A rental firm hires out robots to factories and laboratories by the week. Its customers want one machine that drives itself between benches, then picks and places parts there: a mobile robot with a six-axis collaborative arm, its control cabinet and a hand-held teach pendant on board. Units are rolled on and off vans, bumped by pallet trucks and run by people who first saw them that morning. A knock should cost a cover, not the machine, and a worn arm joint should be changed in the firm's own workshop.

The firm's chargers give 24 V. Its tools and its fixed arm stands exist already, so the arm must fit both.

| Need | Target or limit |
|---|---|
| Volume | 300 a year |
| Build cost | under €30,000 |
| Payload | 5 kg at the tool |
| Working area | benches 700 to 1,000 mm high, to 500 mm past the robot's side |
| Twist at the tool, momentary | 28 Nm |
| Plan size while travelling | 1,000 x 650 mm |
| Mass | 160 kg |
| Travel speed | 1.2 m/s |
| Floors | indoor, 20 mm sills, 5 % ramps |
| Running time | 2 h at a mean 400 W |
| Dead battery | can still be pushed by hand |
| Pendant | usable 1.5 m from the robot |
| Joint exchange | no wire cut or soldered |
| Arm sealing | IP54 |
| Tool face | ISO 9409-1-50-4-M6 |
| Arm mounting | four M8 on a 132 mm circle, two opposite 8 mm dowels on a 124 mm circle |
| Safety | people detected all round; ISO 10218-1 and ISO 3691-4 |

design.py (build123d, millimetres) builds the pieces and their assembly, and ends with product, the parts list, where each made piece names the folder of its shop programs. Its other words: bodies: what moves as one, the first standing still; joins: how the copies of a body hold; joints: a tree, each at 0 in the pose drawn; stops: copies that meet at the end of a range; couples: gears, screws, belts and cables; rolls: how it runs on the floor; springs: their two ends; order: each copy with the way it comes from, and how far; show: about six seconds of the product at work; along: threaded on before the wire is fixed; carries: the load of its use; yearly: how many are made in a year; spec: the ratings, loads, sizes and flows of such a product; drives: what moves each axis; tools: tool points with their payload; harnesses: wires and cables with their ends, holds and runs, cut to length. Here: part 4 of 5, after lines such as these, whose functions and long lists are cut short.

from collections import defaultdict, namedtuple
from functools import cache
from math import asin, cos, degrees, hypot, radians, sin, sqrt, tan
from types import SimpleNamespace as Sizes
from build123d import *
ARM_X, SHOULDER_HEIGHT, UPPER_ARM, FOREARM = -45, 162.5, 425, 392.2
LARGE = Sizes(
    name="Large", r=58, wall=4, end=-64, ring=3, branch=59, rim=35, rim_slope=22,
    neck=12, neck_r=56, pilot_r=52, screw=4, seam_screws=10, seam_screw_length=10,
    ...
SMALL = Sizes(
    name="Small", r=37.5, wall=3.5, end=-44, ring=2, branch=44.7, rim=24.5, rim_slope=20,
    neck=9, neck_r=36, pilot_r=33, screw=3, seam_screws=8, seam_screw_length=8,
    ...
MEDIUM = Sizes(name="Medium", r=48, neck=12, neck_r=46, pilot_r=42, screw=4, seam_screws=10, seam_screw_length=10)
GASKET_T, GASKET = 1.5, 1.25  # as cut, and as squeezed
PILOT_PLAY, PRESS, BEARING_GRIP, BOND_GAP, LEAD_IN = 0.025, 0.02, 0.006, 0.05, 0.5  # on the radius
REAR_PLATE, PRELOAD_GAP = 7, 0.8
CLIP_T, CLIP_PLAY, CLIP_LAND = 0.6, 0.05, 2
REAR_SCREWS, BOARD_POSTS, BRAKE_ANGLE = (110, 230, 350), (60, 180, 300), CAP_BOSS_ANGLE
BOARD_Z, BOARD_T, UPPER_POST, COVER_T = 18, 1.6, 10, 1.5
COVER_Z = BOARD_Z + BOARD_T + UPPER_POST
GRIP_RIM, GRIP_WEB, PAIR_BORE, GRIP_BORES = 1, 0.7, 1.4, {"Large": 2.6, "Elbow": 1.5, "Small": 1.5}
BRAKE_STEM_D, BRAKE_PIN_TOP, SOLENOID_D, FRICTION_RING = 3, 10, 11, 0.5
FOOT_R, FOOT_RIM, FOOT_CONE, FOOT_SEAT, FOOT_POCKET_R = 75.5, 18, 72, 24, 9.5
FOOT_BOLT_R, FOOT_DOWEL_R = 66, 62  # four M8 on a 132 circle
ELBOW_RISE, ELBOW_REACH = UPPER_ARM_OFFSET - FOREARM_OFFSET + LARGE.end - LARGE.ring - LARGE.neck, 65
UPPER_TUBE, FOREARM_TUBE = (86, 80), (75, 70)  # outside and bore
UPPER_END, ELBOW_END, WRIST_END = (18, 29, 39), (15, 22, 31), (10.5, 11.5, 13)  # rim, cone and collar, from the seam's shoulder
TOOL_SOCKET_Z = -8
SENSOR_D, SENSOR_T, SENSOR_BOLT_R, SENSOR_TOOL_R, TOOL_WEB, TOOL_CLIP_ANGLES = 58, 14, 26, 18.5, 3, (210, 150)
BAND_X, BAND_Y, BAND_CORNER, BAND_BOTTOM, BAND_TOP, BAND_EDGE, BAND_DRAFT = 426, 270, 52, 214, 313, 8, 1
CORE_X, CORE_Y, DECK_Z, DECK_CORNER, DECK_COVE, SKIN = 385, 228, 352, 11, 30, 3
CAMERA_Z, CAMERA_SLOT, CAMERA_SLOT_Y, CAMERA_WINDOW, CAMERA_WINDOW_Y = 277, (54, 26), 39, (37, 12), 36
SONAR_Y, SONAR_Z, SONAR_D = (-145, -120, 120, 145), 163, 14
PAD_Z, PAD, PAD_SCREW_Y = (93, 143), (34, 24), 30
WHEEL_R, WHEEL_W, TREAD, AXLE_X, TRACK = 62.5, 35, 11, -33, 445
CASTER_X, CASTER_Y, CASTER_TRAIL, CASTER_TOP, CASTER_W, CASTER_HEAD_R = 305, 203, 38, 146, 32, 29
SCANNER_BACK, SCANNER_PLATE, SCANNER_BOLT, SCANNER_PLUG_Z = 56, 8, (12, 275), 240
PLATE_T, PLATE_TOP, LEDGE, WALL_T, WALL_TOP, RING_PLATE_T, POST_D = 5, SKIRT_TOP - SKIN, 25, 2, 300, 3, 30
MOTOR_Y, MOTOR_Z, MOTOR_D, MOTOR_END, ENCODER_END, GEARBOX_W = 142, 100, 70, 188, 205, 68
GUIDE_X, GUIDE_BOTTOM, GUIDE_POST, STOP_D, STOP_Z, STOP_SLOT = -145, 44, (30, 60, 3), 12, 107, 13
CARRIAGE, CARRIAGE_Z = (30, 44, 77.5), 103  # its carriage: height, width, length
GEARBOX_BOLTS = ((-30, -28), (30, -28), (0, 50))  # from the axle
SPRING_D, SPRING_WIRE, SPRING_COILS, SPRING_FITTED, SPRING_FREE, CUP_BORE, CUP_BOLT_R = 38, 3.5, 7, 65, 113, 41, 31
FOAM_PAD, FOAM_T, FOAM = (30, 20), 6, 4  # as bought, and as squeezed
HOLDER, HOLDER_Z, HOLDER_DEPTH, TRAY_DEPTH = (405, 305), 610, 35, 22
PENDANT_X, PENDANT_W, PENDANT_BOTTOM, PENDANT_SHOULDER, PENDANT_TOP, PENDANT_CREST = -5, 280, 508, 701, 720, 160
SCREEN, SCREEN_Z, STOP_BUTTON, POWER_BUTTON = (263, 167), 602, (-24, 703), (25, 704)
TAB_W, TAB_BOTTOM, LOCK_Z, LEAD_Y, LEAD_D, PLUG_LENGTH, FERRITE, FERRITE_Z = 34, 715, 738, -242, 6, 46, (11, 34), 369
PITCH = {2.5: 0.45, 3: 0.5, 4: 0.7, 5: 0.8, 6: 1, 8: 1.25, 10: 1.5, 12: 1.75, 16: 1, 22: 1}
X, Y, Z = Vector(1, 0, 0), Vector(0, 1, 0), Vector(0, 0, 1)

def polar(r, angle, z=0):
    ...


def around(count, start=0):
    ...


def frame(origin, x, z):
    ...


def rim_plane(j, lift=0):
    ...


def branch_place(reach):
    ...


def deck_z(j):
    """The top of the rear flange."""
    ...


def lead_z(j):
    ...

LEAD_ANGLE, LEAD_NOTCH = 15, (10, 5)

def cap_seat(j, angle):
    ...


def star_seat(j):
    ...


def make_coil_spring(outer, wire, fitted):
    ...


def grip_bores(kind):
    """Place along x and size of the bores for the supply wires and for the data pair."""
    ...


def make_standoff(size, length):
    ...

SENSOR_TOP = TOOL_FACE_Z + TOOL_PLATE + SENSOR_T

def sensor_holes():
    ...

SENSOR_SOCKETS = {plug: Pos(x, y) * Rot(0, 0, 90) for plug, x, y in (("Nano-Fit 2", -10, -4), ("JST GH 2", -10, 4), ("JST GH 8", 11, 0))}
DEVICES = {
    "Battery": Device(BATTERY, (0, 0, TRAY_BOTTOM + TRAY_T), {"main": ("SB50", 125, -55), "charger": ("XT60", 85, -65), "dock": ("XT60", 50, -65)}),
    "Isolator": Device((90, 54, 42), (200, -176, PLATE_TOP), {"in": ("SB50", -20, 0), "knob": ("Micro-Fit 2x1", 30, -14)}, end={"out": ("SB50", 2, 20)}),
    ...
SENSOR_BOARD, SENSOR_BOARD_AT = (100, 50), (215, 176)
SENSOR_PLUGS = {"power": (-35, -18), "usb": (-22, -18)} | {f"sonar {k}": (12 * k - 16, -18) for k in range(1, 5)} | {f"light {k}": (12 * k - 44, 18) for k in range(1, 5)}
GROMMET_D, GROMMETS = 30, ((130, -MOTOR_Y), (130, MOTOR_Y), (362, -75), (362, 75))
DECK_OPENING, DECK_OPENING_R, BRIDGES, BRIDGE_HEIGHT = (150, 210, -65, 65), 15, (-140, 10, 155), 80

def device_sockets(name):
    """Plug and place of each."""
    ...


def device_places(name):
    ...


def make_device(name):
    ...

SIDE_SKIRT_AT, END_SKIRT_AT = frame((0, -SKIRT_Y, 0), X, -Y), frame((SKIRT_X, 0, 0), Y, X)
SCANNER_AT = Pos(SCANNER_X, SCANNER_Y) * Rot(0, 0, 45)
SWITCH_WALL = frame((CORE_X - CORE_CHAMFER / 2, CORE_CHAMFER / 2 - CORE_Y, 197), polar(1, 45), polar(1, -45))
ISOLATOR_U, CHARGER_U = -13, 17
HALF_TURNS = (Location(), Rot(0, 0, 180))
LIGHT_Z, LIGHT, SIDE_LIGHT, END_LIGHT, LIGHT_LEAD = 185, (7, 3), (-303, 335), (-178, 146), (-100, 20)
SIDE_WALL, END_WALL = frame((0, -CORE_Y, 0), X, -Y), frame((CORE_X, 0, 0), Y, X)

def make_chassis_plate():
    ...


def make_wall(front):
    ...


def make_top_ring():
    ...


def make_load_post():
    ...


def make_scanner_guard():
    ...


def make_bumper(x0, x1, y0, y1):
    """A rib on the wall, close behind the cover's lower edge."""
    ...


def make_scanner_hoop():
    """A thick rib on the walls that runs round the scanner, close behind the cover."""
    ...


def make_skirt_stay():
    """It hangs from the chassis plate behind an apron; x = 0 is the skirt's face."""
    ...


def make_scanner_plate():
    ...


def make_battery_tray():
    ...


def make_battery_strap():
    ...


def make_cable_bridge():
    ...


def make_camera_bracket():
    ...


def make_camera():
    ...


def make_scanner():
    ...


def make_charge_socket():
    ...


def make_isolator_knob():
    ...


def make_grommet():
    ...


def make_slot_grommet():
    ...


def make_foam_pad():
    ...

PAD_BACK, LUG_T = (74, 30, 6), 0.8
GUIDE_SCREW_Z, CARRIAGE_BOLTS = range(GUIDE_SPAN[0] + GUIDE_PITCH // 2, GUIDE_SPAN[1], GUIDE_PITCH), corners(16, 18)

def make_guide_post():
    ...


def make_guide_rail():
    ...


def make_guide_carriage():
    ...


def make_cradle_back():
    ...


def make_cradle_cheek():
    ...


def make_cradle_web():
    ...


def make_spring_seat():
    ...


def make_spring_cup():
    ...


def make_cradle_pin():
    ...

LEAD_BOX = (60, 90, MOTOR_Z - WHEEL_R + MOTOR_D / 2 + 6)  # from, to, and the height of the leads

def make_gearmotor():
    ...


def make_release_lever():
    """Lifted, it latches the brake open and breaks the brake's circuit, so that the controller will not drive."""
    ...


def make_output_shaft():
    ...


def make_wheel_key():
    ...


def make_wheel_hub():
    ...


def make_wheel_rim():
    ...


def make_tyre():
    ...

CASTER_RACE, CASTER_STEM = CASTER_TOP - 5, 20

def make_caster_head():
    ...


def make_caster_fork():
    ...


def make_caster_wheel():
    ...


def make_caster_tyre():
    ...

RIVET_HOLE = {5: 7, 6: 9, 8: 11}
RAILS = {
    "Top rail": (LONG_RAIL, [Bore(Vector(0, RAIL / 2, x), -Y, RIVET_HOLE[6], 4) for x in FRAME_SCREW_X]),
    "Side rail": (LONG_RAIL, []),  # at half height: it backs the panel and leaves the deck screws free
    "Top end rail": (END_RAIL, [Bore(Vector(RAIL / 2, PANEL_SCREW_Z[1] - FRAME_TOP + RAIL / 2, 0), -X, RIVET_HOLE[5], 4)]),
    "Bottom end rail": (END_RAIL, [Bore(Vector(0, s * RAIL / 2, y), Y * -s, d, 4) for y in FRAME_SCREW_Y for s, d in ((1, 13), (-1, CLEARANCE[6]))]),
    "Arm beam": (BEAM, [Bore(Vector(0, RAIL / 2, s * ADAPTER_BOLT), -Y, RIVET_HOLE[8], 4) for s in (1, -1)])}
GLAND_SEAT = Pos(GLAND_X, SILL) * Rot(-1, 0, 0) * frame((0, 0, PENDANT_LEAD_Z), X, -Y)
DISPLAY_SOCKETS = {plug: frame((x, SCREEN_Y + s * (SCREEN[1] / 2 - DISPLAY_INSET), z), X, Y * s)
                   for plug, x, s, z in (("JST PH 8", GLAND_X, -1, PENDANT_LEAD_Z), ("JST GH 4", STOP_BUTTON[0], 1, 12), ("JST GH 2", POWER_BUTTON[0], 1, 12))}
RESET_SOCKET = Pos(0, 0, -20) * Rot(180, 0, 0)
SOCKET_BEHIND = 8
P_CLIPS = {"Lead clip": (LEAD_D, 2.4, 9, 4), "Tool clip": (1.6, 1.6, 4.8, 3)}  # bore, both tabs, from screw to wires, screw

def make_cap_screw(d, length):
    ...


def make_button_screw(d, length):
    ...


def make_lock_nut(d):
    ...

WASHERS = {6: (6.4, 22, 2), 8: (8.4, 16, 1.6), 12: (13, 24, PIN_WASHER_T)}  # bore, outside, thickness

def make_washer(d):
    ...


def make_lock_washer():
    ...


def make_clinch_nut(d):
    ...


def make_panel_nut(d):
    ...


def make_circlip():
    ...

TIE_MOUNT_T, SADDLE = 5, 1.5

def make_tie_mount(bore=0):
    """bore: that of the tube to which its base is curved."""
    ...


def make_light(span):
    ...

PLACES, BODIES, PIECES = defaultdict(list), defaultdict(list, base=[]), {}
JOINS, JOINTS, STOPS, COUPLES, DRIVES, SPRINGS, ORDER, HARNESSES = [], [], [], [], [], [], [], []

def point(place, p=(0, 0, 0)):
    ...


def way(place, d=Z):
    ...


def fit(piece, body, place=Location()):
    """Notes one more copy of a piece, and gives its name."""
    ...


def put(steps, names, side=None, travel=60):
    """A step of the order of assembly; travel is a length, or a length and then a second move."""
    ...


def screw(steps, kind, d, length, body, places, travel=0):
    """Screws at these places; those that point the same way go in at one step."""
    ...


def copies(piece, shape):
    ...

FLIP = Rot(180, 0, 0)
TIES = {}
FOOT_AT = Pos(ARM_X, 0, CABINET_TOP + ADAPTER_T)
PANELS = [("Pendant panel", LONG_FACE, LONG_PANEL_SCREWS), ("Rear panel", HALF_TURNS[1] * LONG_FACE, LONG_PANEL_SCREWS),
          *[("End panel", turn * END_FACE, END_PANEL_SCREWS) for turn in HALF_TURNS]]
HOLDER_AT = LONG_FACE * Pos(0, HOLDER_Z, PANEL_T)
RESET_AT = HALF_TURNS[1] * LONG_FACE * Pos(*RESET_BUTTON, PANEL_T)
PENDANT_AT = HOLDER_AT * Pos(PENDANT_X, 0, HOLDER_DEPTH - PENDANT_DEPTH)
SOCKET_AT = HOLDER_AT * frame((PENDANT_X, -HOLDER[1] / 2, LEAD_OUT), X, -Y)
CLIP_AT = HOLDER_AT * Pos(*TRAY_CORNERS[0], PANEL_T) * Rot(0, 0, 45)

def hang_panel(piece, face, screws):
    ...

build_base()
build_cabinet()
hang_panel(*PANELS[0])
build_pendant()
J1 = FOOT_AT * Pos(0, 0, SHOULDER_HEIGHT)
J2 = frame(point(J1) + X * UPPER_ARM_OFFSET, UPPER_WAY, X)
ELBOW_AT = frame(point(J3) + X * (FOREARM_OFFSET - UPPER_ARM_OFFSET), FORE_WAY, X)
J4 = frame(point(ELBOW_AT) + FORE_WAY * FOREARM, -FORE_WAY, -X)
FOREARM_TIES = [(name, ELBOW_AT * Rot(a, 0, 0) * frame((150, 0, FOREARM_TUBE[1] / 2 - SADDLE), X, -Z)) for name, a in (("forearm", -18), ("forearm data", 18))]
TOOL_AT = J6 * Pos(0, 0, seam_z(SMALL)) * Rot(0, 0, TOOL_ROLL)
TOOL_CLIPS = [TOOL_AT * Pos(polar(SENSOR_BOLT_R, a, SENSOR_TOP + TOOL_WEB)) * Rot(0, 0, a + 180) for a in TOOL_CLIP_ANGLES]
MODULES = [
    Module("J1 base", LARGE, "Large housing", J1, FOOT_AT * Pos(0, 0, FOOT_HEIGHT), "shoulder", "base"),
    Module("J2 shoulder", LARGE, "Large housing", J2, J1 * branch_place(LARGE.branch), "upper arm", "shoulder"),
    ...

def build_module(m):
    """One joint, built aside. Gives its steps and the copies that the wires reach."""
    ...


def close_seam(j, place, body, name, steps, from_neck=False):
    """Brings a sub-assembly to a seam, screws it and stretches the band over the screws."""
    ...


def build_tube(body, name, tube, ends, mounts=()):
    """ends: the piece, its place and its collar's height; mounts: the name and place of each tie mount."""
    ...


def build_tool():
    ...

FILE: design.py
def build_arm():
    built = [build_module(m) for m in MODULES]
    upper = [m.at * branch_place(LARGE.branch) for m in MODULES[1:3]]
    fore = [ELBOW_AT * branch_place(ELBOW_REACH), J4 * branch_place(SMALL.branch) * HALF_TURNS[1]]
    put(ORDER, fit("Foot", "base", FOOT_AT), Z, 30)
    bolts = [FOOT_AT * Pos(polar(FOOT_BOLT_R, a, FOOT_SEAT)) for a in around(4, 45)]
    put(ORDER, [fit("Washer M8", "base", p) for p in bolts], Z, 80)
    screw(ORDER, "Cap", 8, 35, "base", [p * Pos(0, 0, WASHERS[8][2]) for p in bolts], 110)
    for m, module in zip(MODULES[:2], built):
        close_seam(LARGE, m.seam, m.output, m.name, module.steps)
    close_seam(LARGE, upper[0], "upper arm", "upper tube", build_tube("upper arm", "Upper tube", UPPER_TUBE, [("Upper tube end", p, UPPER_END[2]) for p in upper]))
    close_seam(LARGE, upper[1], "upper arm", MODULES[2].name, built[2].steps, True)
    close_seam(LARGE, MODULES[2].seam, "forearm", "elbow", [{"put": [fit("Elbow", "forearm", ELBOW_AT)]}], True)
    close_seam(MEDIUM, fore[0], "forearm", "forearm tube",
               build_tube("forearm", "Forearm tube", FOREARM_TUBE, [("Elbow tube end", fore[0], ELBOW_END[2]), ("Wrist tube end", fore[1], WRIST_END[2])], FOREARM_TIES))
    close_seam(SMALL, fore[1], "forearm", MODULES[3].name, built[3].steps, True)
    for m, following, module in zip(MODULES[3:5], MODULES[4:], built[4:]):
        close_seam(SMALL, m.seam, m.output, following.name, module.steps, True)
    close_seam(SMALL, TOOL_AT, "wrist 3", "tool", build_tool(), True)
    for m in MODULES:
        j = m.size
        put(ORDER, fit(f"{j.name} gasket", m.link, m.at * rim_plane(j, (GASKET - GASKET_T) / 2).location), way(m.at))
        put(ORDER, fit(f"{j.name} cap", m.link, m.at), way(m.at))
        screw(ORDER, "Cap", j.cap_screw, 12, m.link, [m.at * Pos(cap_seat(j, a)) for a in j.cap_screws], 60)
    return built


ARM = build_arm()

for closing in PANELS[1:]:
    hang_panel(*closing)


# ================================================================ wiring
# 24 V, 40 A fuse in the pack, 10 mm2: battery > isolator > fuse block. Charge socket and docking pads feed the pack's own 15 A inputs.
#   The knob at the corner carries only the isolator's 0.1 A holding loop. The block's fuses are electronic, and are reset by turning that knob off.
# 24 V, 30 A, 6 mm2: fuse block > two contactors in series > motor controller > each gearmotor (10 A), its brake (0.6 A) and its encoder (5 V).
#   Motor and brake each stop a wheel with 9 Nm at most, which keeps the casters down. Without power, a lever on each motor frees its brake.
# 24 V, 2 A each: computer (USB feeds the camera), router, safety controller (both scanners, contactor coils), safety relay, sensor board (sonars, lights).
# 24 V, 30 A, 6 mm2: fuse block > converter (27 A) > 48 V, 12.5 A > arm controller with its fan > 12 V, 1.5 A to the pendant, and the arm's bus.
# 48 V bus, two AWG22 a pole behind a slow 8 A fuse, 12 A for the second that a move lasts: from drive board to drive board as far as J3.
#   A 3 A fuse on J3's board guards the AWG26 of the wrist, the force sensor and its tool socket. RS-485 runs beside it as a twisted pair with plugs of its own.
#   All are loose, fine-stranded PTFE wires: they bear 2990 (AWG22) and 3950 (AWG26) degrees a metre, and a whole turn within the hollow shaft asks 2770 and 3640.
#   Every lead is crimped and tested on the bench: its plugs pass the shafts and the gap beside the boards, and its slit grips slide into open keyholes.
#   Each drive board drives its own motor and brake solenoid. Each of its two processors reads one encoder ring, and either can stop the joint.
# Stop circuit, two channels: stop button > pendant lead > arm controller > safety relay > safety controller > both contactors and the motor controller's STO.
#   Stops are category 1: the drives brake to rest, and only then do the bus and the contactors drop and the brakes fall in.
#   The relay stays open when the stop button is released, until the reset button has been pressed and let go.
#   The safety controller reads back both mirror contacts and both wheel encoders. The base drives only with the arm folded, and the arm works only
#   with the base at rest; the arm controller holds the tool to 1 m/s, which is 62 degrees a second at full reach, and to 0.25 m/s with the arm upright.
CUT_LENGTHS = {
    "J1 motor": [90], "J1 brake": [55], "J2 motor": [85], "J2 brake": [55], "J3 motor": [85], "J3 brake": [55], "J4 motor": [80], "J4 brake": [28], "J5 motor": [80],
    "J5 brake": [28], "J6 motor": [80], "J6 brake": [28], "Tool socket": [26],
    "Bus to J1": [135, 100, 345, 50], "Bus to J2": [38, 235, 50], "Bus to J3": [38, 125, 140, 125, 38], "Bus to J4": [38, 335, 140, 125, 33],
    "Bus to J5": [34, 180, 33], "Bus to J6": [34, 155, 33], "Bus to tool": [34, 180, 36],
    "Data to J1": [140, 100, 350, 33], "Data to J2": [31, 225, 33], "Data to J3": [31, 125, 140, 125, 31], "Data to J4": [34, 330, 140, 130, 26],
    "Data to J5": [28, 190, 26], "Data to J6": [28, 160, 26], "Data to tool": [28, 185, 38],
    "Battery": [195], "Feed": [235], "Isolator knob": [140], "Charger": [370], "Contactor": [69], "Drives": [85], "Dock": [120, 85, 545], "Cabinet": [390], "Converter": [190],
    "Motor 1": [255, 165], "Encoder 1": [295, 115], "Motor 2": [285], "Encoder 2": [250],
    "Loom": [155, 150, 140, 145, 155, 130, 120, 190, 280, 150, 245, 216, 345, 310, 275, 125, 115, 120, 135, 200, 220, 205, 185, 195, 215, 235, 230, 200],
    "Rear scanner": [180], "Safety link": [140], "Network": [170], "Arm stop": [210], "Reset": [305, 280], "Board": [290], "Sonars": [170, 175, 180, 150, 160, 155, 145, 180, 130],
    "Front light": [310], "Left light": [120], "Rear light": [110, 380, 295], "Right light": [155, 390, 190], "Stop button": [21], "Power button": [22],
    "Pendant": [31, 2215, 200], "Contactor link": [80], "Relay": [280, 185], "Pendant link": [25.5, 690]}


def harness(name, after, ends, runs, wires=(), cables=(), holds=None, **lay):
    """runs: ends, holds and points in turn; the free lengths come from the cutting list."""
    lengths = iter(CUT_LENGTHS.get(name, ()))
    ways = [[word for stop in run[:-1] for word in ((stop, next(lengths, 0)) if isinstance(stop, str) else (stop,))] + [run[-1]] for run in runs]
    HARNESSES.append({"name": name, "after": after, "ends": ends, "holds": holds or {}, "wires": wires, "cables": cables,
                      "runs": [{"via": via} | lay if lay else via for via in ways]})


def strands(cores, a="a", b="b"):
    return [[net, f"{a}.{pin}", f"{b}.{pin}", size, amps] for pin, (net, size, amps) in enumerate(cores, 1)]


def lead(name, after, a, b, route, cores, **more):
    """A harness from one end to another, pin to pin; cores is a list of wires, or a cable."""
    inside = {"cables": [cores | {"from": "a", "to": "b"}]} if isinstance(cores, dict) else {"wires": strands(cores)}
    harness(name, after, {"a": a, "b": b}, [["a", *route, "b"]], **inside, **more)


def terminal(copy, by, place, **more):
    return {"on": copy, "by": by, "at": point(place), "out": way(place), "row": way(place, X)} | more


def port(name, key, copy=1, **more):
    plug, place = device_sockets(name)[key]
    return terminal(f"{name}-{copy}", plug, device_places(name)[copy - 1] * place, keyed="marked sleeve", **more)


def header(board, number, **more):
    return {"board": board, "ref": f"J{number}", "keyed": "marked sleeve"} | more


def ties(d, *names, **more):
    """Holds for a bundle of diameter d on these tie mounts."""
    return {name: {"tie": TIES[name][0], "at": point(TIES[name][1], Z * (TIE_MOUNT_T + d / 2)), "along": way(TIES[name][1], X)} | more for name in names}


def clipped(piece, place, copy=1):
    d, t, reach, _ = P_CLIPS[piece]
    return {"by": f"{piece}-{copy}", "at": point(place, (-reach, 0, (d + t) / 2)), "along": way(place, Y)}


def supply(rail, size, amps, back="GND"):
    return [(rail, size + " red", amps), (back, size + " black", amps)]


def multicore(d, *nets):
    colours = ("white", "brown", "green", "yellow", "grey", "pink", "blue", "red")
    return {"kind": f"{len(nets)}x0.25 screened cable", "d": d, "cores": [[net, str(pin), str(pin), colour, 0.2] for pin, (net, colour) in enumerate(zip(nets, colours), 1)]}


THREADED = {"fitted_in_place": True}
BOARD_PORTS = {name: header("Sensor board-1", k) for k, name in enumerate(SENSOR_PLUGS, 1)}
# Where the fitter leads the wires in a joint, from the board's plugs onward
WIRE_WAYS = {
    "Large": {"shaft": [(27, -15.5, 61), (18, -9, 61), (4, -1, 58), "tongue", (0, 1.5, 38), (0, 1.5, -76)],
              "wrist": [(18, -13, 60), (4, -1.5, 58), "tongue", (0, 1.5, 38), (0, 1.5, -76)],
              "branch": [(33, -8, 61), (40, -9, 58), "edge", (48, -13, 23)],
              "shaft data": [(10, -17, 54), (2, -5, 56), "tongue", (0, -2, 38), (0, -2, -76)],
              "branch data": [(32, 1, 52), (40, -6, 50), "edge", (49, -7, 23)],
              "motor": [(35, 17, 61), (43, 16, 56), (47, 16, 42), (50, 14, 18), (45, 12, 8)],
              "brake": [(-4.5, -15, 51), (-8, -12, 50), (-12, -8, 46), (-19, 9, 45.6)]},
    "Small": {"shaft": [(19, -6, 52.5), (4, 0, 51), "tongue", (0, 1.2, 32), (0, 1.2, -53)],
              "branch": [(22, 10, 52), (21, 16, 48), "edge", (26, 18, 17), (33, 8, 5)],
              "shaft data": [(11, -9, 47), (3, -3, 49), "tongue", (0, -1.2, 32), (0, -1.2, -53)],
              "branch data": [(14, 12, 44), (18, 18, 42), "edge", (23, 21, 17), (30, 14, 0), (36, 6, -2)],
              "motor": [(15, 0, 46.5), (26, 0, 46.5), (31.2, 1, 36), (32, 2, 14), (32.5, 5, 5), (28, 7.5, 1.5)],
              "brake": [(-1.5, 12, 44), (-5, 9, 43), (-9, 7, 39)]}}
# Slack that shares the twist, for the supply and for the data pair
SHOULDER_LOOPS = [(51, -24, 18), (50, -34, 0), (50, -20, -9), (52, -4, -3)], [(50, 0, 19), (53, 18, -2), (51, 14, -10), (52, 3, -4)]
TOOL_LOOP = [(0, -4, -8), (8, -18, -9), (2, -29, -9), "clip", (-26, -4, -6)]


def wire_arm():
    def inside(k, which):
        return [f"J{k + 1} {p}" if isinstance(p, str) else point(MODULES[k].at, p) for p in WIRE_WAYS[MODULES[k].size.name][which]]

    def plug(k, which):
        return header(ARM[k].board, list(MODULES[k].size.plugs).index(which) + 1)

    def grip(k, which, **more):
        """What keeps twist and pull from a board's plug: the grip in the board's edge, or that in the cover plate's tongue."""
        name = "edge" if "branch" in which else "tongue"
        held = ARM[k].grips[name]
        return {f"J{k + 1} {name}": {"by": held.copy, "at": point(held.at, (grip_bores(held.kind)["data" in which][0], 0, BOARD_T / 2)), "along": way(held.at)} | more}

    def taped(piece, tube, place, spots, y):
        return {f"wall {n}": {"by": "tape", "on": piece + "-1", "at": point(place, (x, y, tube[1] / 2 - 2)), "along": way(place, X), "after": "@" + piece.lower()}
                for n, x in enumerate(spots, 1)}

    def chain(name, data, heavy, fused, light, **lay):
        """The seven leads from the controller to the force sensor, either of the supply or of the data pair."""
        side, tag = (-1, " data") if data else (1, "")
        shaft, branch, y = "shaft" + tag, "branch" + tag, DEVICES["Arm controller"].end["arm" + tag][1]
        lead(f"{name} to J1", "@" + MODULES[0].name, port("Arm controller", "arm" + tag), plug(0, shaft),
             [(150, y, 725), (145, y, 785), "bus" + tag, (55, y, 795), "riser" + tag, (ARM_X, 2 * side, 835), *inside(0, shaft)[::-1]], heavy,
             holds=ties(2 if data else 3, "bus" + tag, "riser" + tag) | grip(0, shaft), **lay)
        loop, bend = [point(J1, p) for p in SHOULDER_LOOPS[data]], [point(ELBOW_AT, (x, 2 * side, z)) for x, z in ((2, 35), (25, 5), (ELBOW_REACH, 0))]
        upper = taped("Upper tube", UPPER_TUBE, J2, (145, 280), -4 * side)
        fore = ties(2, "forearm" + tag, after="@forearm tube") | taped("Forearm tube", FOREARM_TUBE, ELBOW_AT, (285,), 4 * side)
        links = ((branch, shaft, loop, {}, heavy), (branch, branch, upper, upper, heavy), (shaft if data else "wrist", branch, [*bend, *fore], fore, fused),
                 (shaft, branch, [], {}, light), (shaft, branch, [], {}, light))
        for k, (here, there, between, tapes, cores) in enumerate(links):
            lead(f"{name} to J{k + 2}", "@" + MODULES[k + 1].name, plug(k, here), plug(k + 1, there), [*inside(k, here), *between, *inside(k + 1, there)[::-1]], cores,
                 holds=grip(k, here) | tapes | grip(k + 1, there), **lay)
        loop = [p if isinstance(p, str) else point(TOOL_AT, (p[0], side * p[1], p[2])) for p in TOOL_LOOP]
        lead(f"{name} to tool", "@sensor", plug(5, shaft) | {"after": "@tool"}, sensor[data], [*inside(5, shaft), *loop], light,
             holds=grip(5, shaft, after="@tool") | {"clip": clipped("Tool clip", TOOL_CLIPS[data], 1 + data)}, **lay)

    for k, (m, module) in enumerate(zip(MODULES, ARM)):
        j, (size, amps) = m.size, ("AWG16 PTFE", 10) if m.size is LARGE else ("AWG24 silicone", 2)
        winding = m.at * frame(polar(j.motor_r - PILOT_PLAY, LEAD_ANGLE, lead_z(j)), polar(1, LEAD_ANGLE + 90), polar(1, LEAD_ANGLE))
        coil = m.at * frame(polar(j.post_r - SOLENOID_D / 2, BRAKE_ANGLE, deck_z(j) + COVER_Z - 4), polar(1, BRAKE_ANGLE + 90), polar(-1, BRAKE_ANGLE))
        phases = [(net, f"{size} {colour}", amps) for net, colour in zip("UVW", ("yellow", "green", "blue"))]
        lead(f"J{k + 1} motor", f"@{m.name} shield", plug(k, "motor") | THREADED, terminal(module.stator, "lead", winding, pitch=j.lead_pitch), inside(k, "motor"), phases)
        lead(f"J{k + 1} brake", f"@{m.name} shield", plug(k, "brake"), terminal(module.solenoid, "lead", coil, pitch=1.5), inside(k, "brake"), supply("+48V", "AWG28 PTFE", 0.13, "BRAKE"))

    sensor = [terminal("Force sensor-1", by, TOOL_AT * Pos(0, 0, SENSOR_TOP) * at) for by, at in SENSOR_SOCKETS.items()]
    chain("Bus", False, sorted(2 * supply("+48V", "AWG22 PTFE flex", 4)), *[supply(rail, "AWG26 PTFE flex", 3) for rail in ("+48V_WRIST>+48V", "+48V")])
    pair = [("A", "AWG28 PTFE flex white", 0.05), ("B", "AWG28 PTFE flex green", 0.05)]
    chain("Data", True, pair, pair, pair, cover="twisted")
    tool = zip(("AI2", "AI3", "DI1", "DI0", "TOOL 24V", "DO1", "DO0", "GND"), ("white", "brown", "green", "yellow", "grey", "pink", "blue", "red"))
    lead("Tool socket", "@sensor", terminal("Tool socket-1", "lead", TOOL_AT * frame((SMALL.r - 6, 0, TOOL_SOCKET_Z), Y, -X), pitch=0.8), sensor[2] | THREADED,
         [point(TOOL_AT, (16, 0, TOOL_SOCKET_Z))], [(net, "AWG28 PTFE " + colour, 0.6) for net, colour in tool])


def wire_power(after):
    def behind(u, v, depth):
        return SWITCH_WALL * Pos(u, v, -depth) * FLIP

    main = supply("+24V", "10 mm2 silicone", 40)
    lead("Battery", after, port("Battery", "main"), port("Isolator", "in"), [(128, -65, 255), (150, -115, 285), (175, -165, 285)], main)
    lead("Feed", after, port("Isolator", "out"), port("Fuse block", "in"), [(305, -168, 196), (335, -148, 195), (348, -125, 210), (348, -100, 250), (320, -95, 274)], main)
    lead("Isolator knob", after, terminal("Isolator knob-1", "lead", behind(ISOLATOR_U, 4, 30), pitch=4), port("Isolator", "knob"), [(325, -184, 215), (290, -180, 240), (240, -188, 245)],
         [("ON", "AWG22 orange", 0.1), ("ON BACK", "AWG22 grey", 0.1)])
    drives = supply("+24V", "6 mm2 silicone", 25)
    lead("Contactor", after, port("Fuse block", "drives"), port("Contactor", "in"), [(302, -60, 253), (297, -38, 256)], drives)
    lead("Contactor link", after, port("Contactor", "out"), port("Contactor", "in", 2), [(273, -25, 258), (292, 0, 258)], drives)
    lead("Drives", after, port("Contactor", "out", 2), port("Motor controller", "power"), [(271, 14, 257), (283, 42, 253)], drives)
    lead("Charger", after, terminal("Charge socket-1", "screw", behind(CHARGER_U, 0, 22), pitch=6), port("Battery", "charger"),
         [(345, -166, 205), (325, -157, 230), (170, -148, 245), (105, -110, 250), (87, -70, 232)], supply("CHARGE", "AWG14 silicone", 15))
    pads = {name: terminal(f"Docking pad-{k}", "ring M4", END_SKIRT_AT * frame((0, z, -SKIN - PAD_BACK[2]), -Z, -X)) for k, (name, z) in enumerate(zip(("minus", "plus"), PAD_Z), 1)}
    harness("Dock", after, pads | {"pack": port("Battery", "dock")},
            [["minus", (412, -35, 98), (412, -66, 120), (408, -76, 146), "fork"], ["plus", (413, -35, 145), (411, -66, 152), "fork"],
             ["fork", (363, -80, 168), (360, -81, 200), (364, -105, 262), (335, -140, 265), (170, -138, 258), (75, -110, 262), (52, -70, 232), "pack"]],
            [["CHARGE", "plus.1", "pack.1", "AWG14 silicone red", 15], ["GND", "minus.1", "pack.2", "AWG14 silicone black", 15]], holds={"fork": {"at": (390, -78, 153), "along": -X}})
    lead("Cabinet", after, port("Fuse block", "cabinet"), port("Converter", "in", after="Converter-1"),
         [(260, -62, 270), (205, -45, 278), (180, -42, 305), (180, -42, 370), (200, -45, 455), (243, -45, 468)], supply("+24V", "6 mm2 silicone", 27))
    lead("Relay", after, port("Fuse block", "relay"), port("Safety relay", "power", after="Safety relay-1"),
         [(235, -85, 255), (190, -62, 276), (172, -52, 310), (185, -5, 355), (205, 2, 372), "relay", (290, 30, 385), (300, 60, 455)], supply("+24V", "AWG22", 0.1),
         holds=ties(3, "relay", after="@frame"))
    lead("Converter", "@frame", port("Converter", "out"), port("Arm controller", "power"), [(250, -113, 490), (195, -110, 528)], supply("+48V", "AWG14 silicone", 12.5))
    for k, s in ((1, -1), (2, 1)):
        box, y = Pos(AXLE_X + LEAD_BOX[1], s * MOTOR_Y, WHEEL_R + LEAD_BOX[2]), s * MOTOR_Y
        across = ([(150, -118, 212), (177, -80, 203), "motor", (180, 10, 205), (205, 34, 243), (235, 40, 246)], [(160, -125, 198), (194, -85, 192), "encoder", (194, 35, 198), (200, 52, 228), (214, 52, 232)]) \
            if s < 0 else ([(150, 118, 230), (200, 104, 246), (235, 102, 246)], [(150, 128, 208), (190, 92, 226), (214, 90, 232)])
        lead(f"Motor {k}", after, terminal(f"Gearmotor-{k}", "lead", box * frame((0, -5 * s, 0), Y, X), pitch=3.8), port("Motor controller", f"motor {k}"),
             [(105, y - 5 * s, 143), (127, y - 4 * s, 160), (129, y - 4 * s, 190), *across[0]],
             [*supply("M+", "AWG14 silicone", 10, "M-"), ("BRAKE+", "AWG16 silicone orange", 0.6), ("BRAKE-", "AWG16 silicone blue", 0.6)], holds=s < 0 and ties(8, "motor"))
        lead(f"Encoder {k}", after, terminal(f"Gearmotor-{k}", "lead", box * frame((0, 9 * s, 0), Y, X)), port("Motor controller", f"encoder {k}"),
             [(105, y + 8 * s, 143), (129, y + 6 * s, 160), (132, y + 6 * s, 186), *across[1]],
             [*supply("+5V", "AWG26", 0.05), ("ENC A", "AWG26 white", 0.01), ("ENC B", "AWG26 green", 0.01)], holds=s < 0 and ties(2.5, "encoder"), cover="twisted")


def wire_controls(after):
    usb, lan, scan = {"kind": "USB cable", "d": 4, "amps": 0.6}, {"kind": "Cat6", "d": 4.5}, {"kind": "8x0.25 sensor cable", "d": 5.5, "amps": 0.3}
    stop = [(net, "AWG22 " + colour, 0.1) for net, colour in zip(("STOP 1", "STOP 1 BACK", "STOP 2", "STOP 2 BACK"), ("yellow", "orange", "violet", "grey"))]
    # Each branch of the loom: its end, and its way to the front or the rear bridge
    front = {"fuse computer": (port("Fuse block", "computer"), [(216, -74, 242), (200, -20, 258)]), "fuse router": (port("Fuse block", "router"), [(229, -64, 244), (205, -15, 260)]),
             "fuse safety": (port("Fuse block", "safety"), [(213, -95, 242), (195, -25, 256)]), "coil 1": (port("Contactor", "coil"), [(240, -25, 252), (205, -3, 264)]),
             "coil 2": (port("Contactor", "coil", 2), [(240, 5, 252), (205, 1, 264)]), "sto": (port("Motor controller", "safety"), [(260, 68, 255), (225, 15, 272)]),
             "interlock": (port("Arm controller", "interlock", after="Arm controller-1"), [(168, 52, 470), (178, 35, 360), (184, 8, 295)]),
             "drives": (port("Motor controller", "usb"), [(232, 62, 255), (215, 20, 268)]), "board": (BOARD_PORTS["usb"], [(191, 155, 230), (183, 115, 262), (198, 40, 268), (190, 10, 268)]),
             "camera": (terminal("Camera-1", "USB-C", END_WALL * Pos(0, CAMERA_Z, FOAM) * FLIP), [(260, 20, 275)]),
             "scanner": (scanner_end(0), [(280, 148, 245), (190, 140, 268), (172, 100, 278), (203, 45, 279), (196, 12, 274)]),
             "relay": (port("Safety relay", "base", after="Safety relay-1"), [(245, 84, 462), (205, 55, 450), (188, 40, 360), (186, 10, 290)]),
             "arm": (port("Arm controller", "lan", after="Arm controller-1"), [(178, 25, 470), (185, 20, 360), (186, 3, 295)])}
    rear = {"pc power": (port("Computer", "power"), [(-218, -40, 262), (-180, -8, 268)]), "pc camera": (port("Computer", "camera"), [(-213, -8, 284), (-180, -2, 277)]),
            "pc drives": (port("Computer", "drives"), [(-213, 19, 284), (-180, 4, 277)]), "pc board": (port("Computer", "board"), [(-216, 44, 284), (-180, 10, 275)]),
            "router power": (port("Router", "power"), [(-152, 120, 250), (-178, 40, 264), (-170, 8, 267)]), "router": (port("Router", "lan 2"), [(-181, 135, 264), (-190, 45, 268), (-176, 10, 268)]),
            "safety power": (port("Safety controller", "power"), [(-140, -135, 255), (-175, -40, 262), (-168, -8, 266)]),
            "safety coil 1": (port("Safety controller", "coil 1"), [(-152, -120, 252), (-180, -40, 260), (-170, -8, 265)]),
            "safety coil 2": (port("Safety controller", "coil 2"), [(-165, -120, 252), (-185, -40, 260), (-172, -8, 265)]),
            "safety drives": (port("Safety controller", "drives"), [(-168, -135, 263), (-189, -45, 270), (-176, -9, 269)]),
            "safety interlock": (port("Safety controller", "interlock"), [(-174, -152, 268), (-184, -45, 276), (-174, -9, 272)]),
            "safety stop": (port("Safety controller", "cabinet"), [(-156, -152, 260), (-185, -40, 266), (-172, -8, 267)]),
            "safety scanner": (port("Safety controller", "scanner 1"), [(-195, -115, 293), (-196, -45, 280), (-180, -10, 271)])}
    pairs = [("fuse computer", "pc power", supply("+24V", "AWG20", 1.5)), ("fuse router", "router power", supply("+24V", "AWG20", 0.3)),
             ("fuse safety", "safety power", supply("+24V", "AWG20", 1)), ("safety stop", "relay", stop)]
    # Each of these safety links has a jacket of its own, so that it can't chafe through to a supply.
    guarded = [*[(f"safety coil {k}", f"coil {k}", multicore(4.2, f"COIL {k}", f"COIL {k} BACK", f"MIRROR {k}", f"MIRROR {k} BACK")) for k in (1, 2)],
               ("safety drives", "sto", multicore(5.5, "STO 1", "STO 2", "STO BACK", "ENC 1A", "ENC 1B", "ENC 2A", "ENC 2B", "ENC BACK")),
               ("safety interlock", "interlock", multicore(4.2, "ARM FOLDED 1", "ARM FOLDED 2", "BASE STILL 1", "BASE STILL 2"))]
    harness("Loom", after, {name: end for name, (end, _) in (front | rear).items()},
            [["rear", "middle", "front"], *[[name, *route, tie] for tie, branches in (("front", front), ("rear", rear)) for name, (_, route) in branches.items()]],
            [wire for a, b, cores in pairs for wire in strands(cores, a, b)],
            [kind | {"from": a, "to": b} for a, b, kind in (("pc camera", "camera", usb), ("pc drives", "drives", usb), ("pc board", "board", usb), ("router", "arm", lan), ("safety scanner", "scanner", scan), *guarded)],
            {name: {"tie": f"Cable bridge-{k}", "at": (x, 0, PLATE_TOP + BRIDGE_HEIGHT + 11), "along": X} for k, (name, x) in enumerate(zip(("rear", "middle", "front"), BRIDGES), 1)}, cover="ties")
    lead("Rear scanner", after, scanner_end(1), port("Safety controller", "scanner 2"), [(-295, -155, 245), (-250, -165, 285), (-215, -165, 295)], scan)
    lead("Safety link", after, port("Safety controller", "usb"), port("Computer", "safety"), [(-230, -129, 280), (-260, -86, 286)], usb)
    lead("Network", after, port("Router", "lan 1"), port("Computer", "lan"), [(-220, 135, 275), (-258, 80, 287)], lan)
    lead("Arm stop", "@frame", port("Safety relay", "arm"), port("Arm controller", "safety"), [(265, 110, 495), (195, 110, 529)], stop, cover="sleeve")
    lead("Reset", "@frame", port("Safety relay", "reset"), terminal("Reset button-1", "Micro-Fit 2x1", RESET_AT * RESET_SOCKET, after="@hung Rear panel-1"),
         [(300, 120, 480), (225, 180, 600), (222, 210, 640), "reset", (300, 205, 655), (310, 150, 740), (310, 165, 795)],
         [("RESET", "AWG22 blue", 0.02), ("RESET BACK", "AWG22 white", 0.02)], holds=ties(4, "reset", after=TIES["reset"][0]), cover="sleeve")
    lead("Board", after, port("Fuse block", "board"), BOARD_PORTS["power"], [(238, -52, 236), (195, -30, 230), (172, 20, 232), (172, 125, 222), (179, 153, 215)], supply("+24V_IN", "AWG22", 0.7))

def wire_sensors(after):
    def light(copy, wall):
        return terminal(copy, "lead", wall * Pos(LIGHT_LEAD["End" in copy], LIGHT_Z) * FLIP)

    def dimmed(k):
        return supply("+24V", "AWG24", 0.2, f"LIGHT{k}")

    ends, runs, wires = {}, [["sonars", (352, 60, 186), "sensors"]], []
    for k, y in enumerate(SONAR_Y, 1):
        (x, hole), name = GROMMETS[2 + (y > 0)], f"sonar {k}"
        x += 3 * (-1) ** k
        ends |= {f"head {k}": terminal(f"Sonar-{k}", "lead", END_SKIRT_AT * Pos(y, SONAR_Z, -20) * FLIP), name: BOARD_PORTS[name]}
        runs += [[f"head {k}", (390, y, 162), (x + 4, 1.15 * hole, 158), (x, hole + 4, 170), (x, hole + 6, 186), (x - 2, hole + 22, 194), "sensors" if y > 0 else "sonars"],
                 ["sensors", (320, 152, 200), (SENSOR_BOARD_AT[0] + SENSOR_PLUGS[name][0] + 10, 156, 228 - 4 * k), name]]
        wires += strands([("+24V", "AWG26 brown", 0.03), (f"ECHO{k}", "AWG26 black", 0.01), ("GND", "AWG26 blue", 0.03)], f"head {k}", name)
    harness("Sonars", after, ends, runs, wires, holds=ties(6, "sonars", "sensors"), cover="sleeve")
    lead("Front light", after, light("End light-1", END_WALL), BOARD_PORTS["light 4"] | THREADED, [(368, 26, 186), (352, 70, 196), (348, 140, 202), (280, 178, 210), (226, 192, 213)], dimmed(4))
    lead("Left light", after, light("Side light-2", HALF_TURNS[1] * SIDE_WALL), BOARD_PORTS["light 1"] | THREADED, [(104, 212, 186), (150, 205, 205), (177, 196, 212)], dimmed(1))
    lead("Rear light", after, light("End light-2", HALF_TURNS[1] * END_WALL), BOARD_PORTS["light 2"] | THREADED,
         [(-360, -12, 185), "rear light", (-320, 140, 182), (-250, 192, 182), "left light", (110, 190, 183), (155, 186, 214), (189, 192, 217)], dimmed(2), holds=ties(3, "rear light", "left light"))
    lead("Right light", after, light("Side light-1", SIDE_WALL), BOARD_PORTS["light 3"] | THREADED,
         [(-90, -203, 184), "right light", (150, -175, 181), (166, -120, 180), (165, -30, 180), "cross light", (165, 125, 188), (155, 150, 205), (170, 176, 218), (202, 189, 217)], dimmed(3),
         holds=ties(3, "right light", "cross light"))


def scanner_end(k):
    return terminal(f"Scanner-{k + 1}", "M12 8", HALF_TURNS[k] * SCANNER_AT * frame((-SCANNER_BACK, 0, SCANNER_PLUG_Z), Y, -X))


def wire_pendant(after):
    cable, *buttons = (terminal("Touch display-1", by, PENDANT_AT * at) for by, at in DISPLAY_SOCKETS.items())
    nets = ("STOP 1", "STOP 1 BACK", "STOP 2", "STOP 2 BACK", "+12V", "GND", "DATA+", "DATA-")
    for name, (x, z), end, contacts in zip(("Stop button", "Power button"), (STOP_BUTTON, POWER_BUTTON), buttons, (nets[:4], ("ON", "GND"))):
        lead(name, "Touch display-1", terminal(name + "-1", "lead", PENDANT_AT * frame((x, z - HOLDER_Z - 8, 12), X, -Y), pitch=1.25), end,
             [point(PENDANT_AT, (x, 76, 14))], [(net, "AWG26 silicone yellow", 0.1) for net in contacts])
    cores = [[net, str(pin), str(pin), colour, 0.85 if pin in (5, 6) else 0.1]
             for pin, (net, colour) in enumerate(zip(nets, ("white", "brown", "green", "yellow", "red", "blue", "grey", "pink")), 1)]
    flex = {"kind": "white 8x0.22 screened twisted-pair cable", "d": LEAD_D, "cores": cores}
    turn = [(145, -138), (190, -90), (192, 85), (182, 118), (148, 127), (-148, 127), (-182, 118), (-192, 85), (-190, -90), (-145, -138), (0, -140)]
    hank = [(80, -140, 13), *[(x, y, 7 if y > -100 or x > 0 else 22) for x, y in turn], *[(x, y, 14 if y > 0 else 17) for x, y in turn[:-2]]]
    # Over two metres of lead, gripped at both ends, let the pendant be held outside the arm's reach.
    lead("Pendant", "Touch display-1", cable | THREADED, terminal("Pendant socket-1", "solder", SOCKET_AT * Pos(0, 0, -SOCKET_BEHIND) * FLIP, pitch=1.1, after="Pendant plug-1"),
         ["gland", *[point(HOLDER_AT, p) for p in hank], "clip", point(HOLDER_AT, (-100, -130, 6)), point(HOLDER_AT, (-35, -109, 10))], flex,
         holds={"gland": {"by": "Strain relief-1", "at": point(PENDANT_AT * GLAND_SEAT, Z * 8), "along": way(PENDANT_AT * GLAND_SEAT)},
                "clip": clipped("Lead clip", CLIP_AT)}, dressed=True)
    # The link is laid while the base is open, and its bare end is led up through the cover as that is lowered.
    lead("Pendant link", after, terminal("Pendant socket-1", "M12 8", SOCKET_AT * Pos(0, 0, PLUG_LENGTH), drawn="Pendant plug-1", after="Pendant plug-1", **THREADED),
         port("Arm controller", "pendant", after="Arm controller-1"),
         ["ferrite", (PENDANT_X, LEAD_Y, 290), (15, -245, 245), (55, -236, 235), (90, -215, 238), (115, -175, 285), (140, -90, 315), (165, -35, 335), (185, -20, 390), (205, -22, 470), (190, -25, 503)],
         flex, holds={"ferrite": {"by": "Ferrite-1", "at": (PENDANT_X, LEAD_Y, FERRITE_Z + FERRITE[1] / 2), "along": Z, "after": "Ferrite-1"}})


wire_arm()
wire_power("@front skirt")
wire_controls("@front skirt")
wire_sensors("@front skirt")
wire_pendant("@front skirt")

# ================================================================ bill of materials
BLUE, CAP_BLUE, SILVER = "#86c8ff paint", "#9fe0f8 plastic", "#d9d8cc paint"
ALUMINIUM, STEEL, SHEET_STEEL = "aluminium 6061-T6", "mild steel S235", "steel DC01"


def made(material, finish, *names, **more):
    for name in names:
        PIECES[name] = {"folder": name.lower().replace(" ", "_"), "material": material, "finish": finish} | more


def bought(name, what, finish, grams, material="steel", **more):
    PIECES[name] = {"bought": what, "finish": finish, "material": material, "grams": grams} | more


def thread(size, start, along, length, male=False):
    return {"male": male, "d": size, "pitch": PITCH[size], "from": Vector(start), "to": Vector(start) + along * length}


def list_module(j, gear, motor, slip, steady, preload, poles, grams):
    n, gear = j.name, f"strain wave reducer size {gear}, hat type, 100:1 (101:1 at the ring), with crossed roller bearing"
    made(ALUMINIUM, "aluminium", f"{n} output flange", f"{n} cable tube", f"{n} front flange", f"{n} rear flange", f"{n} encoder hub")
    made("aluminium 5052-H32", "aluminium", f"{n} cover plate")
    made("alloy steel 42CrMo4", "steel", f"{n} motor shaft", f"{n} brake pin")
    made("alloy steel 42CrMo4", "blackened steel", f"{n} star wheel")
    made("acetal (POM)", "white plastic", f"{n} mouth bush")
    made("PC-ABS", CAP_BLUE, f"{n} cap")
    made("rubber NBR", "black rubber", f"{n} gasket", f"{n} seal ring")
    made("FR4", "green", f"{n} drive board")
    for piece, share in (("flexspline", 0.1), ("output bearing outer", 0.35), ("output bearing inner", 0.31), ("circular spline", 0.15), ("wave generator", 0.09)):
        bought(f"{n} {piece}", gear, "steel", round(grams.gear * share))
    PIECES[f"{n} circular spline"]["threads"] = [thread(j.screw, polar(j.out_bolt_r, a, j.gear_face), Z, j.race_face - j.gear_face) for a in around(j.out_bolts)]
    bought(f"{n} stator", motor, "copper", grams.stator)
    bought(f"{n} rotor", motor, "steel", grams.rotor)
    for side in ("inner", "outer"):
        PIECES[f"{n} bearing {side}"] = {"bought": "BEARING 6805" if j is LARGE else "BEARING 6803"}
        bought(f"{n} tube bearing {side}", "thin-section ball bearing {}-ZZ, {} x {} x {}".format(steady, *j.tube_bearing), "steel", grams.steady / 2)
    for piece, sizes in (("shaft", (j.bearing[0], *j.seal)), ("nose", j.nose_seal)):
        bought(f"{n} {piece} seal", "radial shaft seal {} x {} x {} NBR".format(*sizes), "black rubber", 2, "rubber NBR")
    bought(f"{n} friction ring", f"spring tolerance ring for a {2 * star_seat(j):g} mm shaft, slips at {slip} Nm", "steel", 0.5, "spring steel")
    bought(f"{n} preload spring", f"bearing preload wave washer for a {j.bearing[1]} mm bore, {preload} N at {PRELOAD_GAP}", "blackened steel", 0.5, "spring steel")
    for piece, d, (groove, wall) in (("bore", j.bearing[1], j.bore_clip), ("shaft", j.bearing[0], j.shaft_clip)):
        bought(f"{n} {piece} clip", f"single-turn spiral retaining ring for a {d} mm {piece}, groove {groove}, {wall} x {CLIP_T}", "blackened steel", round(0.015 * d * wall, 1), "spring steel", flexible=True)
    # At 180 degrees a second the poles pass at 6.7 and 5.5 m/s, and their reader follows 20. At the other reader their field has fallen to 1 %.
    bought(f"{n} motor encoder ring", f"axial multipole encoder ring {2 * j.motor_ring[1]:g} mm, {poles} poles of 2 mm", "dark grey plastic", 3, "ferrite")
    bought(f"{n} output encoder ring", f"absolute nonius encoder ring {2 * j.output_ring:g} mm, 32 and 31 pole pairs, on a steel carrier", "dark grey plastic", grams.ring)
    for piece, length in (("board", BOARD_Z), ("cover", UPPER_POST)):
        bought(f"{n} {piece} standoff", f"hexagon spacer M{j.cap_screw} x {length}, male and female", "brass", round(0.04 * length * j.cap_screw, 1), "brass",
               threads=[thread(j.cap_screw, (0, 0, 0), -Z, 6, True), thread(j.cap_screw, (0, 0, length), -Z, 7)])


# The brakes slip at the joints' peak torque, 152 and 28 Nm. The motors give 0.13 and 0.12 Nm/A, and so 41 and 38 V at 180 degrees a second.
list_module(LARGE, 25, "frameless servo motor 70 x 18, 48 V, 1.3 Nm at 10 A, 3100 rpm", 1.5, 6703, 60, 66, Sizes(gear=1350, stator=480, rotor=110, steady=4, ring=7))
list_module(SMALL, 14, "frameless servo motor 44 x 10, 48 V, 0.24 Nm at 2 A, 3100 rpm", 0.28, 6700, 30, 54, Sizes(gear=390, stator=105, rotor=25, steady=2, ring=5))
made("aluminium A356", SILVER, "Large housing", "Small housing", "Long housing", "Elbow")
made(ALUMINIUM, "aluminium", "Tool flange")
made(ALUMINIUM, SILVER, "Foot", "Upper tube", "Forearm tube", "Upper tube end", "Elbow tube end", "Wrist tube end", "Tool housing")
made("rubber NBR", "#6b6b66 rubber", "Large band", "Medium band", "Small band")
made("spring steel", "steel", "Brake spring")
bought("Brake solenoid", "tubular push solenoid 11 x 17, 12 V 1.5 W; holds with 1.5 N, and starts its 2.5 mm stroke with 1.5 N on a 50 ms pulse of 48 V", "zinc steel", 10, threads=[thread(3, (0, 0, COVER_Z), Z, 4.5, True)])
bought("Brake plunger", PIECES["Brake solenoid"]["bought"], "steel", 2)
bought("Force sensor", "six-axis force and torque sensor 58 x 14 with tool I/O limited to 1 A, 48 V, RS-485", "aluminium", 70, "aluminium",
       threads=[thread(3, (h.at.X, h.at.Y, SENSOR_T), -Z, 7) for h in sensor_holes()])
bought("Tool socket", "M8 panel socket, 8 pins, press-in, with leads", "nickel", 5, "brass")
PIECES["Nut M3"] = {"bought": "ISO4032 M3"}

made(STEEL, BLUE, "Chassis plate", "Load post", "Front wall", "Rear wall", "Top ring", "Battery tray", "Scanner guard", "Scanner hoop", "Side bumper", "End bumper", "Skirt stay", "Guide post", "Wheel hub", "Upright", *RAILS, "Adapter plate")
made(STEEL, "white paint", "Cradle web", "Cradle cheek", "Cradle back", "Spring seat")
made(SHEET_STEEL, BLUE, "Camera bracket")
made("aluminium 5052-H32", BLUE, "Pendant panel", "Rear panel", "End panel", "Holder tray", "Holder lid")
made(SHEET_STEEL, "zinc steel", "Battery strap", "Cable bridge", "Electronics cage", "Pendant back")
made(ALUMINIUM, BLUE, "Floor plate", "Top plate", "Holder tab", "Scanner plate")
made(ALUMINIUM, "aluminium", "Spring cup")
made(ALUMINIUM, "black paint", "Wheel rim")
made("ABS", "#86c8ff plastic", "Top cover", "Side skirt", "Front skirt", "Rear skirt", "Corner skirt")
made("PC-ABS", "#b8fcff plastic", "Pendant shell")
made("steel C45", "zinc steel", "Cradle pin")
made("brass C360", "nickel", "Docking pad")
made("spring steel", "steel", "Wheel spring")
made("rubber NR", "#aab4e0 rubber", "Tyre")
made("FR4", "green", "Sensor board")
for part_name, colour, weight in (("Gearmotor", BLUE, 5200), ("Output shaft", "steel", 280), ("Release lever", "zinc steel", 26)):
    bought(part_name, "right-angle DC gear motor 24 V 250 W, 16:1, not self-locking, 230 rpm, with encoder and 0.55 Nm holding brake with latching hand release", colour, weight)
PIECES["Gearmotor"]["threads"] = [thread(6, (x, s * GEARBOX_W / 2, z), Y * -s, 14) for s in (1, -1) for x, z in GEARBOX_BOLTS]
PIECES["Output shaft"]["threads"] = [thread(6, (0, 0, -0.5), -Z, 17.5)]
for part_name, weight, tappings in (("rail", 265, [thread(6, (0, 0, z), X, 10) for z in GUIDE_SCREW_Z]), ("carriage", 300, [thread(5, (CARRIAGE[0], y, z), -X, 7) for y, z in CARRIAGE_BOLTS])):
    bought(f"Guide {part_name}", "linear ball guide size 20, rail 120 long and tapped from below, one sealed carriage for 200 Nm", "steel", weight, threads=tappings)
for part_name, colour, weight, stuff in (("head", "zinc steel", 160, "steel"), ("fork", "white plastic", 170, "PA6-GF30"), ("wheel", "white plastic", 280, "PA6"), ("tyre", "#55554f rubber", 65, "TPU")):
    bought(f"Caster {part_name}", "swivel castor 125 x 32, 100 kg, M12 stem", colour, weight, stuff)
PIECES["Caster head"]["threads"] = [thread(12, (0, 0, CASTER_TOP), Z, CASTER_STEM, True)]
bought("Battery", "lithium-ion battery 24 V 40 Ah with protection circuit, thermistor, 40 A fuse and blocking diodes at its charge inputs", "dark grey plastic", 10500, "ABS")
bought("Isolator", "remote battery isolator, two poles, 24 V 63 A, held shut by its own fused 0.1 A loop through an outside switch", "grey plastic", 380, "PBT-GF30 V0")
bought("Fuse block", "distribution block 24 V 50 A with electronic fuses that reset when the supply is switched off: 30 A drives, 30 A cabinet, five 2 A ways", "black plastic", 300, "PBT-GF30 V0")
bought("Contactor", "safety contactor, two poles, 24 V coil, 50 A, with mirror contact", "grey plastic", 250, "PBT-GF30 V0")
bought("Motor controller", "two-channel motor controller 24 V, limited to 2 x 12 A (30 A for 2 s, 10 A braking), with brake outputs, two-channel STO and encoder outputs", "black paint", 450, "aluminium")
bought("Computer", "fanless industrial computer 24 V 30 W", "dark grey paint", 1500, "aluminium")
bought("Safety controller", "safety controller 24 V 5 W with two scanner ports, speed monitor and contactor feedback", "yellow plastic", 300, "PC V0")
bought("Router", "wireless router 24 V 5 W", "white plastic", 180, "ABS")
bought("Converter", "DC converter 24 V to 48 V, 600 W", "aluminium", 1400, "aluminium")
bought("Safety relay", "two-channel safety relay 24 V 2 W, monitored manual reset", "yellow plastic", 250, "PC V0")
bought("Arm controller", "robot arm controller, 48 V DC input, 600 W, with safety board, slow 8 A bus fuse, 1.5 A pendant fuse, braking resistor and fan", "grey paint", 12000)
bought("Scanner", "safety laser scanner, 270 degrees, 24 V 6 W", "black plastic", 1200, "PC",
       threads=[thread(6, (-SCANNER_BACK, s * SCANNER_BOLT[0], SCANNER_BOLT[1]), X, 12) for s in (1, -1)])
bought("Camera", "stereo depth camera, USB, 5 V 3 W", "#34324e plastic", 150, "aluminium")
bought("Side light", "LED light strip 24 V 4 W, self-adhesive", "#86c8ff plastic", 16, "PVC")
bought("End light", "LED light strip 24 V 2 W, self-adhesive", "#86c8ff plastic", 8, "PVC")
for part_name, what, colour, weight, barrel, behind in (
        ("Sonar", "ultrasonic sensor M12, 24 V, analogue output", "white plastic", 6, 12, 20), ("Isolator knob", "lockable rotary switch 22 mm, one contact, 24 V 2 A, with leads", "yellow plastic", 30, 22, 30),
        ("Charge socket", "charging socket 24 V 15 A", "black plastic", 12, 16, 22), ("Stop button", "emergency stop button, two break contacts, 24 V", "red plastic", 25, 16, 20),
        ("Power button", "push button switch 24 V", "black plastic", 8, 16, 20), ("Strain relief", "cable gland M12 for 4 to 6.5 mm cable", "black plastic", 5, 12, 6),
        ("Reset button", "flush push button switch 24 V, one make contact, with plug", "blue plastic", 8, 16, 20), ("Pendant socket", "M12 panel socket, 8 pins, solder cups", "black plastic", 10, 12, SOCKET_BEHIND)):
    bought(part_name, what, colour, weight, "PA6", threads=[thread(barrel, (0, 0, 0), -Z, behind, True) | {"pitch": 1}])
PIECES["Pendant socket"]["threads"].append(thread(12, (0, 0, 8), -Z, 7) | {"pitch": 1})
bought("Pendant plug", "M12 field-wireable plug, 8 pins, screened", "black plastic", 18, "PA6", threads=[thread(12, (0, 0, 8), -Z, 6, True) | {"pitch": 1}])
bought("Ferrite", "snap-on ferrite sleeve for 6 mm cable", "white plastic", 9, "ferrite")
for part_name, sizes in P_CLIPS.items():
    bought(part_name, f"P-clip for {sizes[0]} mm cable", "black plastic", 1, "PA6")
for part_name, size in GRIP_BORES.items():
    bought(f"{part_name} wire grip", f"slit two-cable strain-relief grommet, bores {size} and {PAIR_BORE}, for a 1.6 mm panel", "black rubber", 0.2, "rubber EPDM")
bought("Holder peg", "round spacer 10 x 4.3 x 17", "aluminium", 3, "aluminium")
for size in (12, 16, 22):
    bought(f"Panel nut M{size}", f"panel nut M{size} x 1", "nickel", round(size / 6), "brass", threads=[thread(size, (0, 0, 0), Z, 3) | {"pitch": 1}])
for size in RIVET_HOLE:
    bought(f"Rivet nut M{size}", f"knurled flush rivet nut M{size}", "zinc steel", size - 3, threads=[thread(size, (0, 0, 0), -Z, 1.5 * size + 4)])
bought("Touch display", "12 inch touch display module 12 V 10 W, with inputs for two buttons", "#86c8ff plastic", 750, "PC")
bought("Tie mount", "self-adhesive cable tie mount 19 x 19", "black plastic", 1, "PA6")
bought("Tube tie mount", "self-adhesive cable tie mount 19 x 19, for curved faces", "black plastic", 1, "PA6")
bought("Grommet", "rubber grommet 30 x 5", "black rubber", 3, "rubber EPDM")
bought("Slot grommet", "oval rubber grommet 70 x 26 x 2", "black rubber", 4, "rubber EPDM")
bought("Deck grommet", "rubber grommet strip for an 11 mm panel, 355 long", "black rubber", 13, "rubber EPDM")
bought("Cage edging", "self-adhesive PVC edge channel for 1.5 mm sheet, 465 long", "black plastic", 12, "PVC")
bought("Foam pad", "self-adhesive EPDM foam pad 30 x 20 x 6", "black rubber", 0.6, "foam")
bought("Tab shim", "shim washer DIN 988, 8 x 14 x 0.3", "steel", 0.2)
bought("Shoulder screw", "shoulder screw DIN 923 M6, shoulder 8 x 6", "blackened steel", 7, threads=[thread(6, (0, 0, 0), -Z, 9, True)])
bought("Wheel key", "parallel key DIN 6885 A 5 x 5 x 22", "steel", 4)
bought("Lock washer M6", "ribbed lock washer for M6, 6.4 x 10 x 0.7", "blackened steel", 0.3)
bought("Washer M6", "large washer ISO 7094 for M6", "zinc steel", 5)
PIECES.update({name: {"bought": standard} for name, standard in {
    "Washer M8": "ISO7089 M8", "Washer M12": "ISO7089 M12", "Wave washer": "DIN137 M8", "O-ring": "ORING 20x3", "Circlip": "DIN6799 9", "Dowel": "ISO2338 8x18", "Cross pin": "ISO2338 4x8", "Sensor pin": "ISO2338 3x8", "Clinch nut M3": "CLINCH M3", "Clinch nut M4": "CLINCH M4",
    "Buffer": "FOOT 12x5", "Lock nut M5": "ISO7040 M5", "Tapping screw": "TAPPING 2.9x25"}.items()})


if __name__ == "__main__":
    assembly = Compound(children=[
        *copies("Chassis plate", make_chassis_plate()),  # Chassis plate
        *copies("Load post", make_load_post()),  # Load post
        *copies("Front wall", make_wall(front=True)),  # Front wall
        *copies("Rear wall", make_wall(front=False)),  # Rear wall
        *copies("Top ring", make_top_ring()),  # Top ring
        *copies("Battery tray", make_battery_tray()),  # Battery tray
        *copies("Scanner guard", make_scanner_guard()),  # Scanner guard
        *copies("Scanner hoop", make_scanner_hoop()),  # Scanner hoop
        *copies("Guide post", make_guide_post()),  # Guide post
        *copies("Side bumper", make_bumper(*SIDE_LIGHT, -2 * BAND_Y, -CORE_Y)),  # Side bumper
        *copies("Skirt stay", make_skirt_stay()),  # Skirt stay
        *copies("End bumper", make_bumper(CORE_X, 2 * BAND_X, *END_LIGHT)),  # End bumper
        *copies("Clinch nut M4", make_clinch_nut(4)),  # Clinch nut M4
        *copies("Grommet", make_grommet()),  # Grommet
        *copies("Slot grommet", make_slot_grommet()),  # Slot grommet
        *copies("Cradle web", make_cradle_web()),  # Cradle web
        *copies("Spring seat", make_spring_seat()),  # Spring seat
        *copies("Cradle cheek", make_cradle_cheek()),  # Cradle cheek
        *copies("Cradle back", make_cradle_back()),  # Cradle back
        *copies("Guide rail", make_guide_rail()),  # Guide rail
        *copies("Guide carriage", make_guide_carriage()),  # Guide carriage
        *copies("Cap screw M5x16", make_cap_screw(5, 16)),  # Cap screw M5x16
        *copies("Gearmotor", make_gearmotor()),  # Gearmotor
        *copies("Output shaft", make_output_shaft()),  # Output shaft
        *copies("Release lever", make_release_lever()),  # Release lever
        *copies("Button screw M6x16", make_button_screw(6, 16)),  # Button screw M6x16
        *copies("Button screw M5x50", make_button_screw(5, 50)),  # Button screw M5x50
        *copies("Cap screw M6x12", make_cap_screw(6, 12)),  # Cap screw M6x12
        *copies("Cradle pin", make_cradle_pin()),  # Cradle pin
        *copies("Washer M12", make_washer(STOP_D)),  # Washer M12
        *copies("Circlip", make_circlip()),  # Circlip
        *copies("Wheel spring", make_coil_spring(SPRING_D, SPRING_WIRE, SPRING_FITTED)),  # Wheel spring
        *copies("Spring cup", make_spring_cup()),  # Spring cup
        *copies("Lock nut M5", make_lock_nut(5)),  # Lock nut M5
        *copies("Wheel key", make_wheel_key()),  # Wheel key
        *copies("Wheel rim", make_wheel_rim()),  # Wheel rim
        *copies("Tyre", make_tyre()),  # Tyre
        *copies("Wheel hub", make_wheel_hub()),  # Wheel hub
        *copies("Button screw M5x16", make_button_screw(5, 16)),  # Button screw M5x16
        *copies("Washer M6", make_washer(6)),  # Washer M6
        *copies("Lock washer M6", make_lock_washer()),  # Lock washer M6
        *copies("Caster head", make_caster_head()),  # Caster head
        *copies("Caster fork", make_caster_fork()),  # Caster fork
        *copies("Caster wheel", make_caster_wheel()),  # Caster wheel
        *copies("Caster tyre", make_caster_tyre()),  # Caster tyre
        *copies("Scanner plate", make_scanner_plate()),  # Scanner plate
        *copies("Scanner", make_scanner()),  # Scanner
        *copies("Cap screw M6x20", make_cap_screw(6, 20)),  # Cap screw M6x20
        *copies("Side light", make_light(SIDE_LIGHT)),  # Side light
        *copies("End light", make_light(END_LIGHT)),  # End light
        *copies("Panel nut M22", make_panel_nut(22)),  # Panel nut M22
        *copies("Isolator knob", make_isolator_knob()),  # Isolator knob
        *copies("Panel nut M16", make_panel_nut(16)),  # Panel nut M16
        *copies("Charge socket", make_charge_socket()),  # Charge socket
        *copies("Foam pad", make_foam_pad()),  # Foam pad
        *copies("Camera", make_camera()),  # Camera
        *copies("Camera bracket", make_camera_bracket()),  # Camera bracket
        *copies("Button screw M4x8", make_button_screw(4, 8)),  # Button screw M4x8
        *copies("Battery", make_device("Battery")),  # Battery
        *copies("Battery strap", make_battery_strap()),  # Battery strap
        *copies("Cable bridge", make_cable_bridge()),  # Cable bridge
        *copies("Isolator", make_device("Isolator")),  # Isolator
        *copies("Fuse block", make_device("Fuse block")),  # Fuse block
        *copies("Cap screw M4x8", make_cap_screw(4, 8)),  # Cap screw M4x8
        *copies("Contactor", make_device("Contactor")),  # Contactor
        *copies("Motor controller", make_device("Motor controller")),  # Motor controller
        *copies("Computer", make_device("Computer")),  # Computer
        *copies("Safety controller", make_device("Safety controller")),  # Safety controller
        *copies("Router", make_device("Router")),  # Router
        *copies("Tie mount", make_tie_mount()),  # Tie mount
        *copies("Tube tie mount", make_tie_mount(FOREARM_TUBE[1])),  # Tube tie mount
        *copies("Large cover standoff", make_standoff(LARGE.cap_screw, UPPER_POST)),  # Large cover standoff
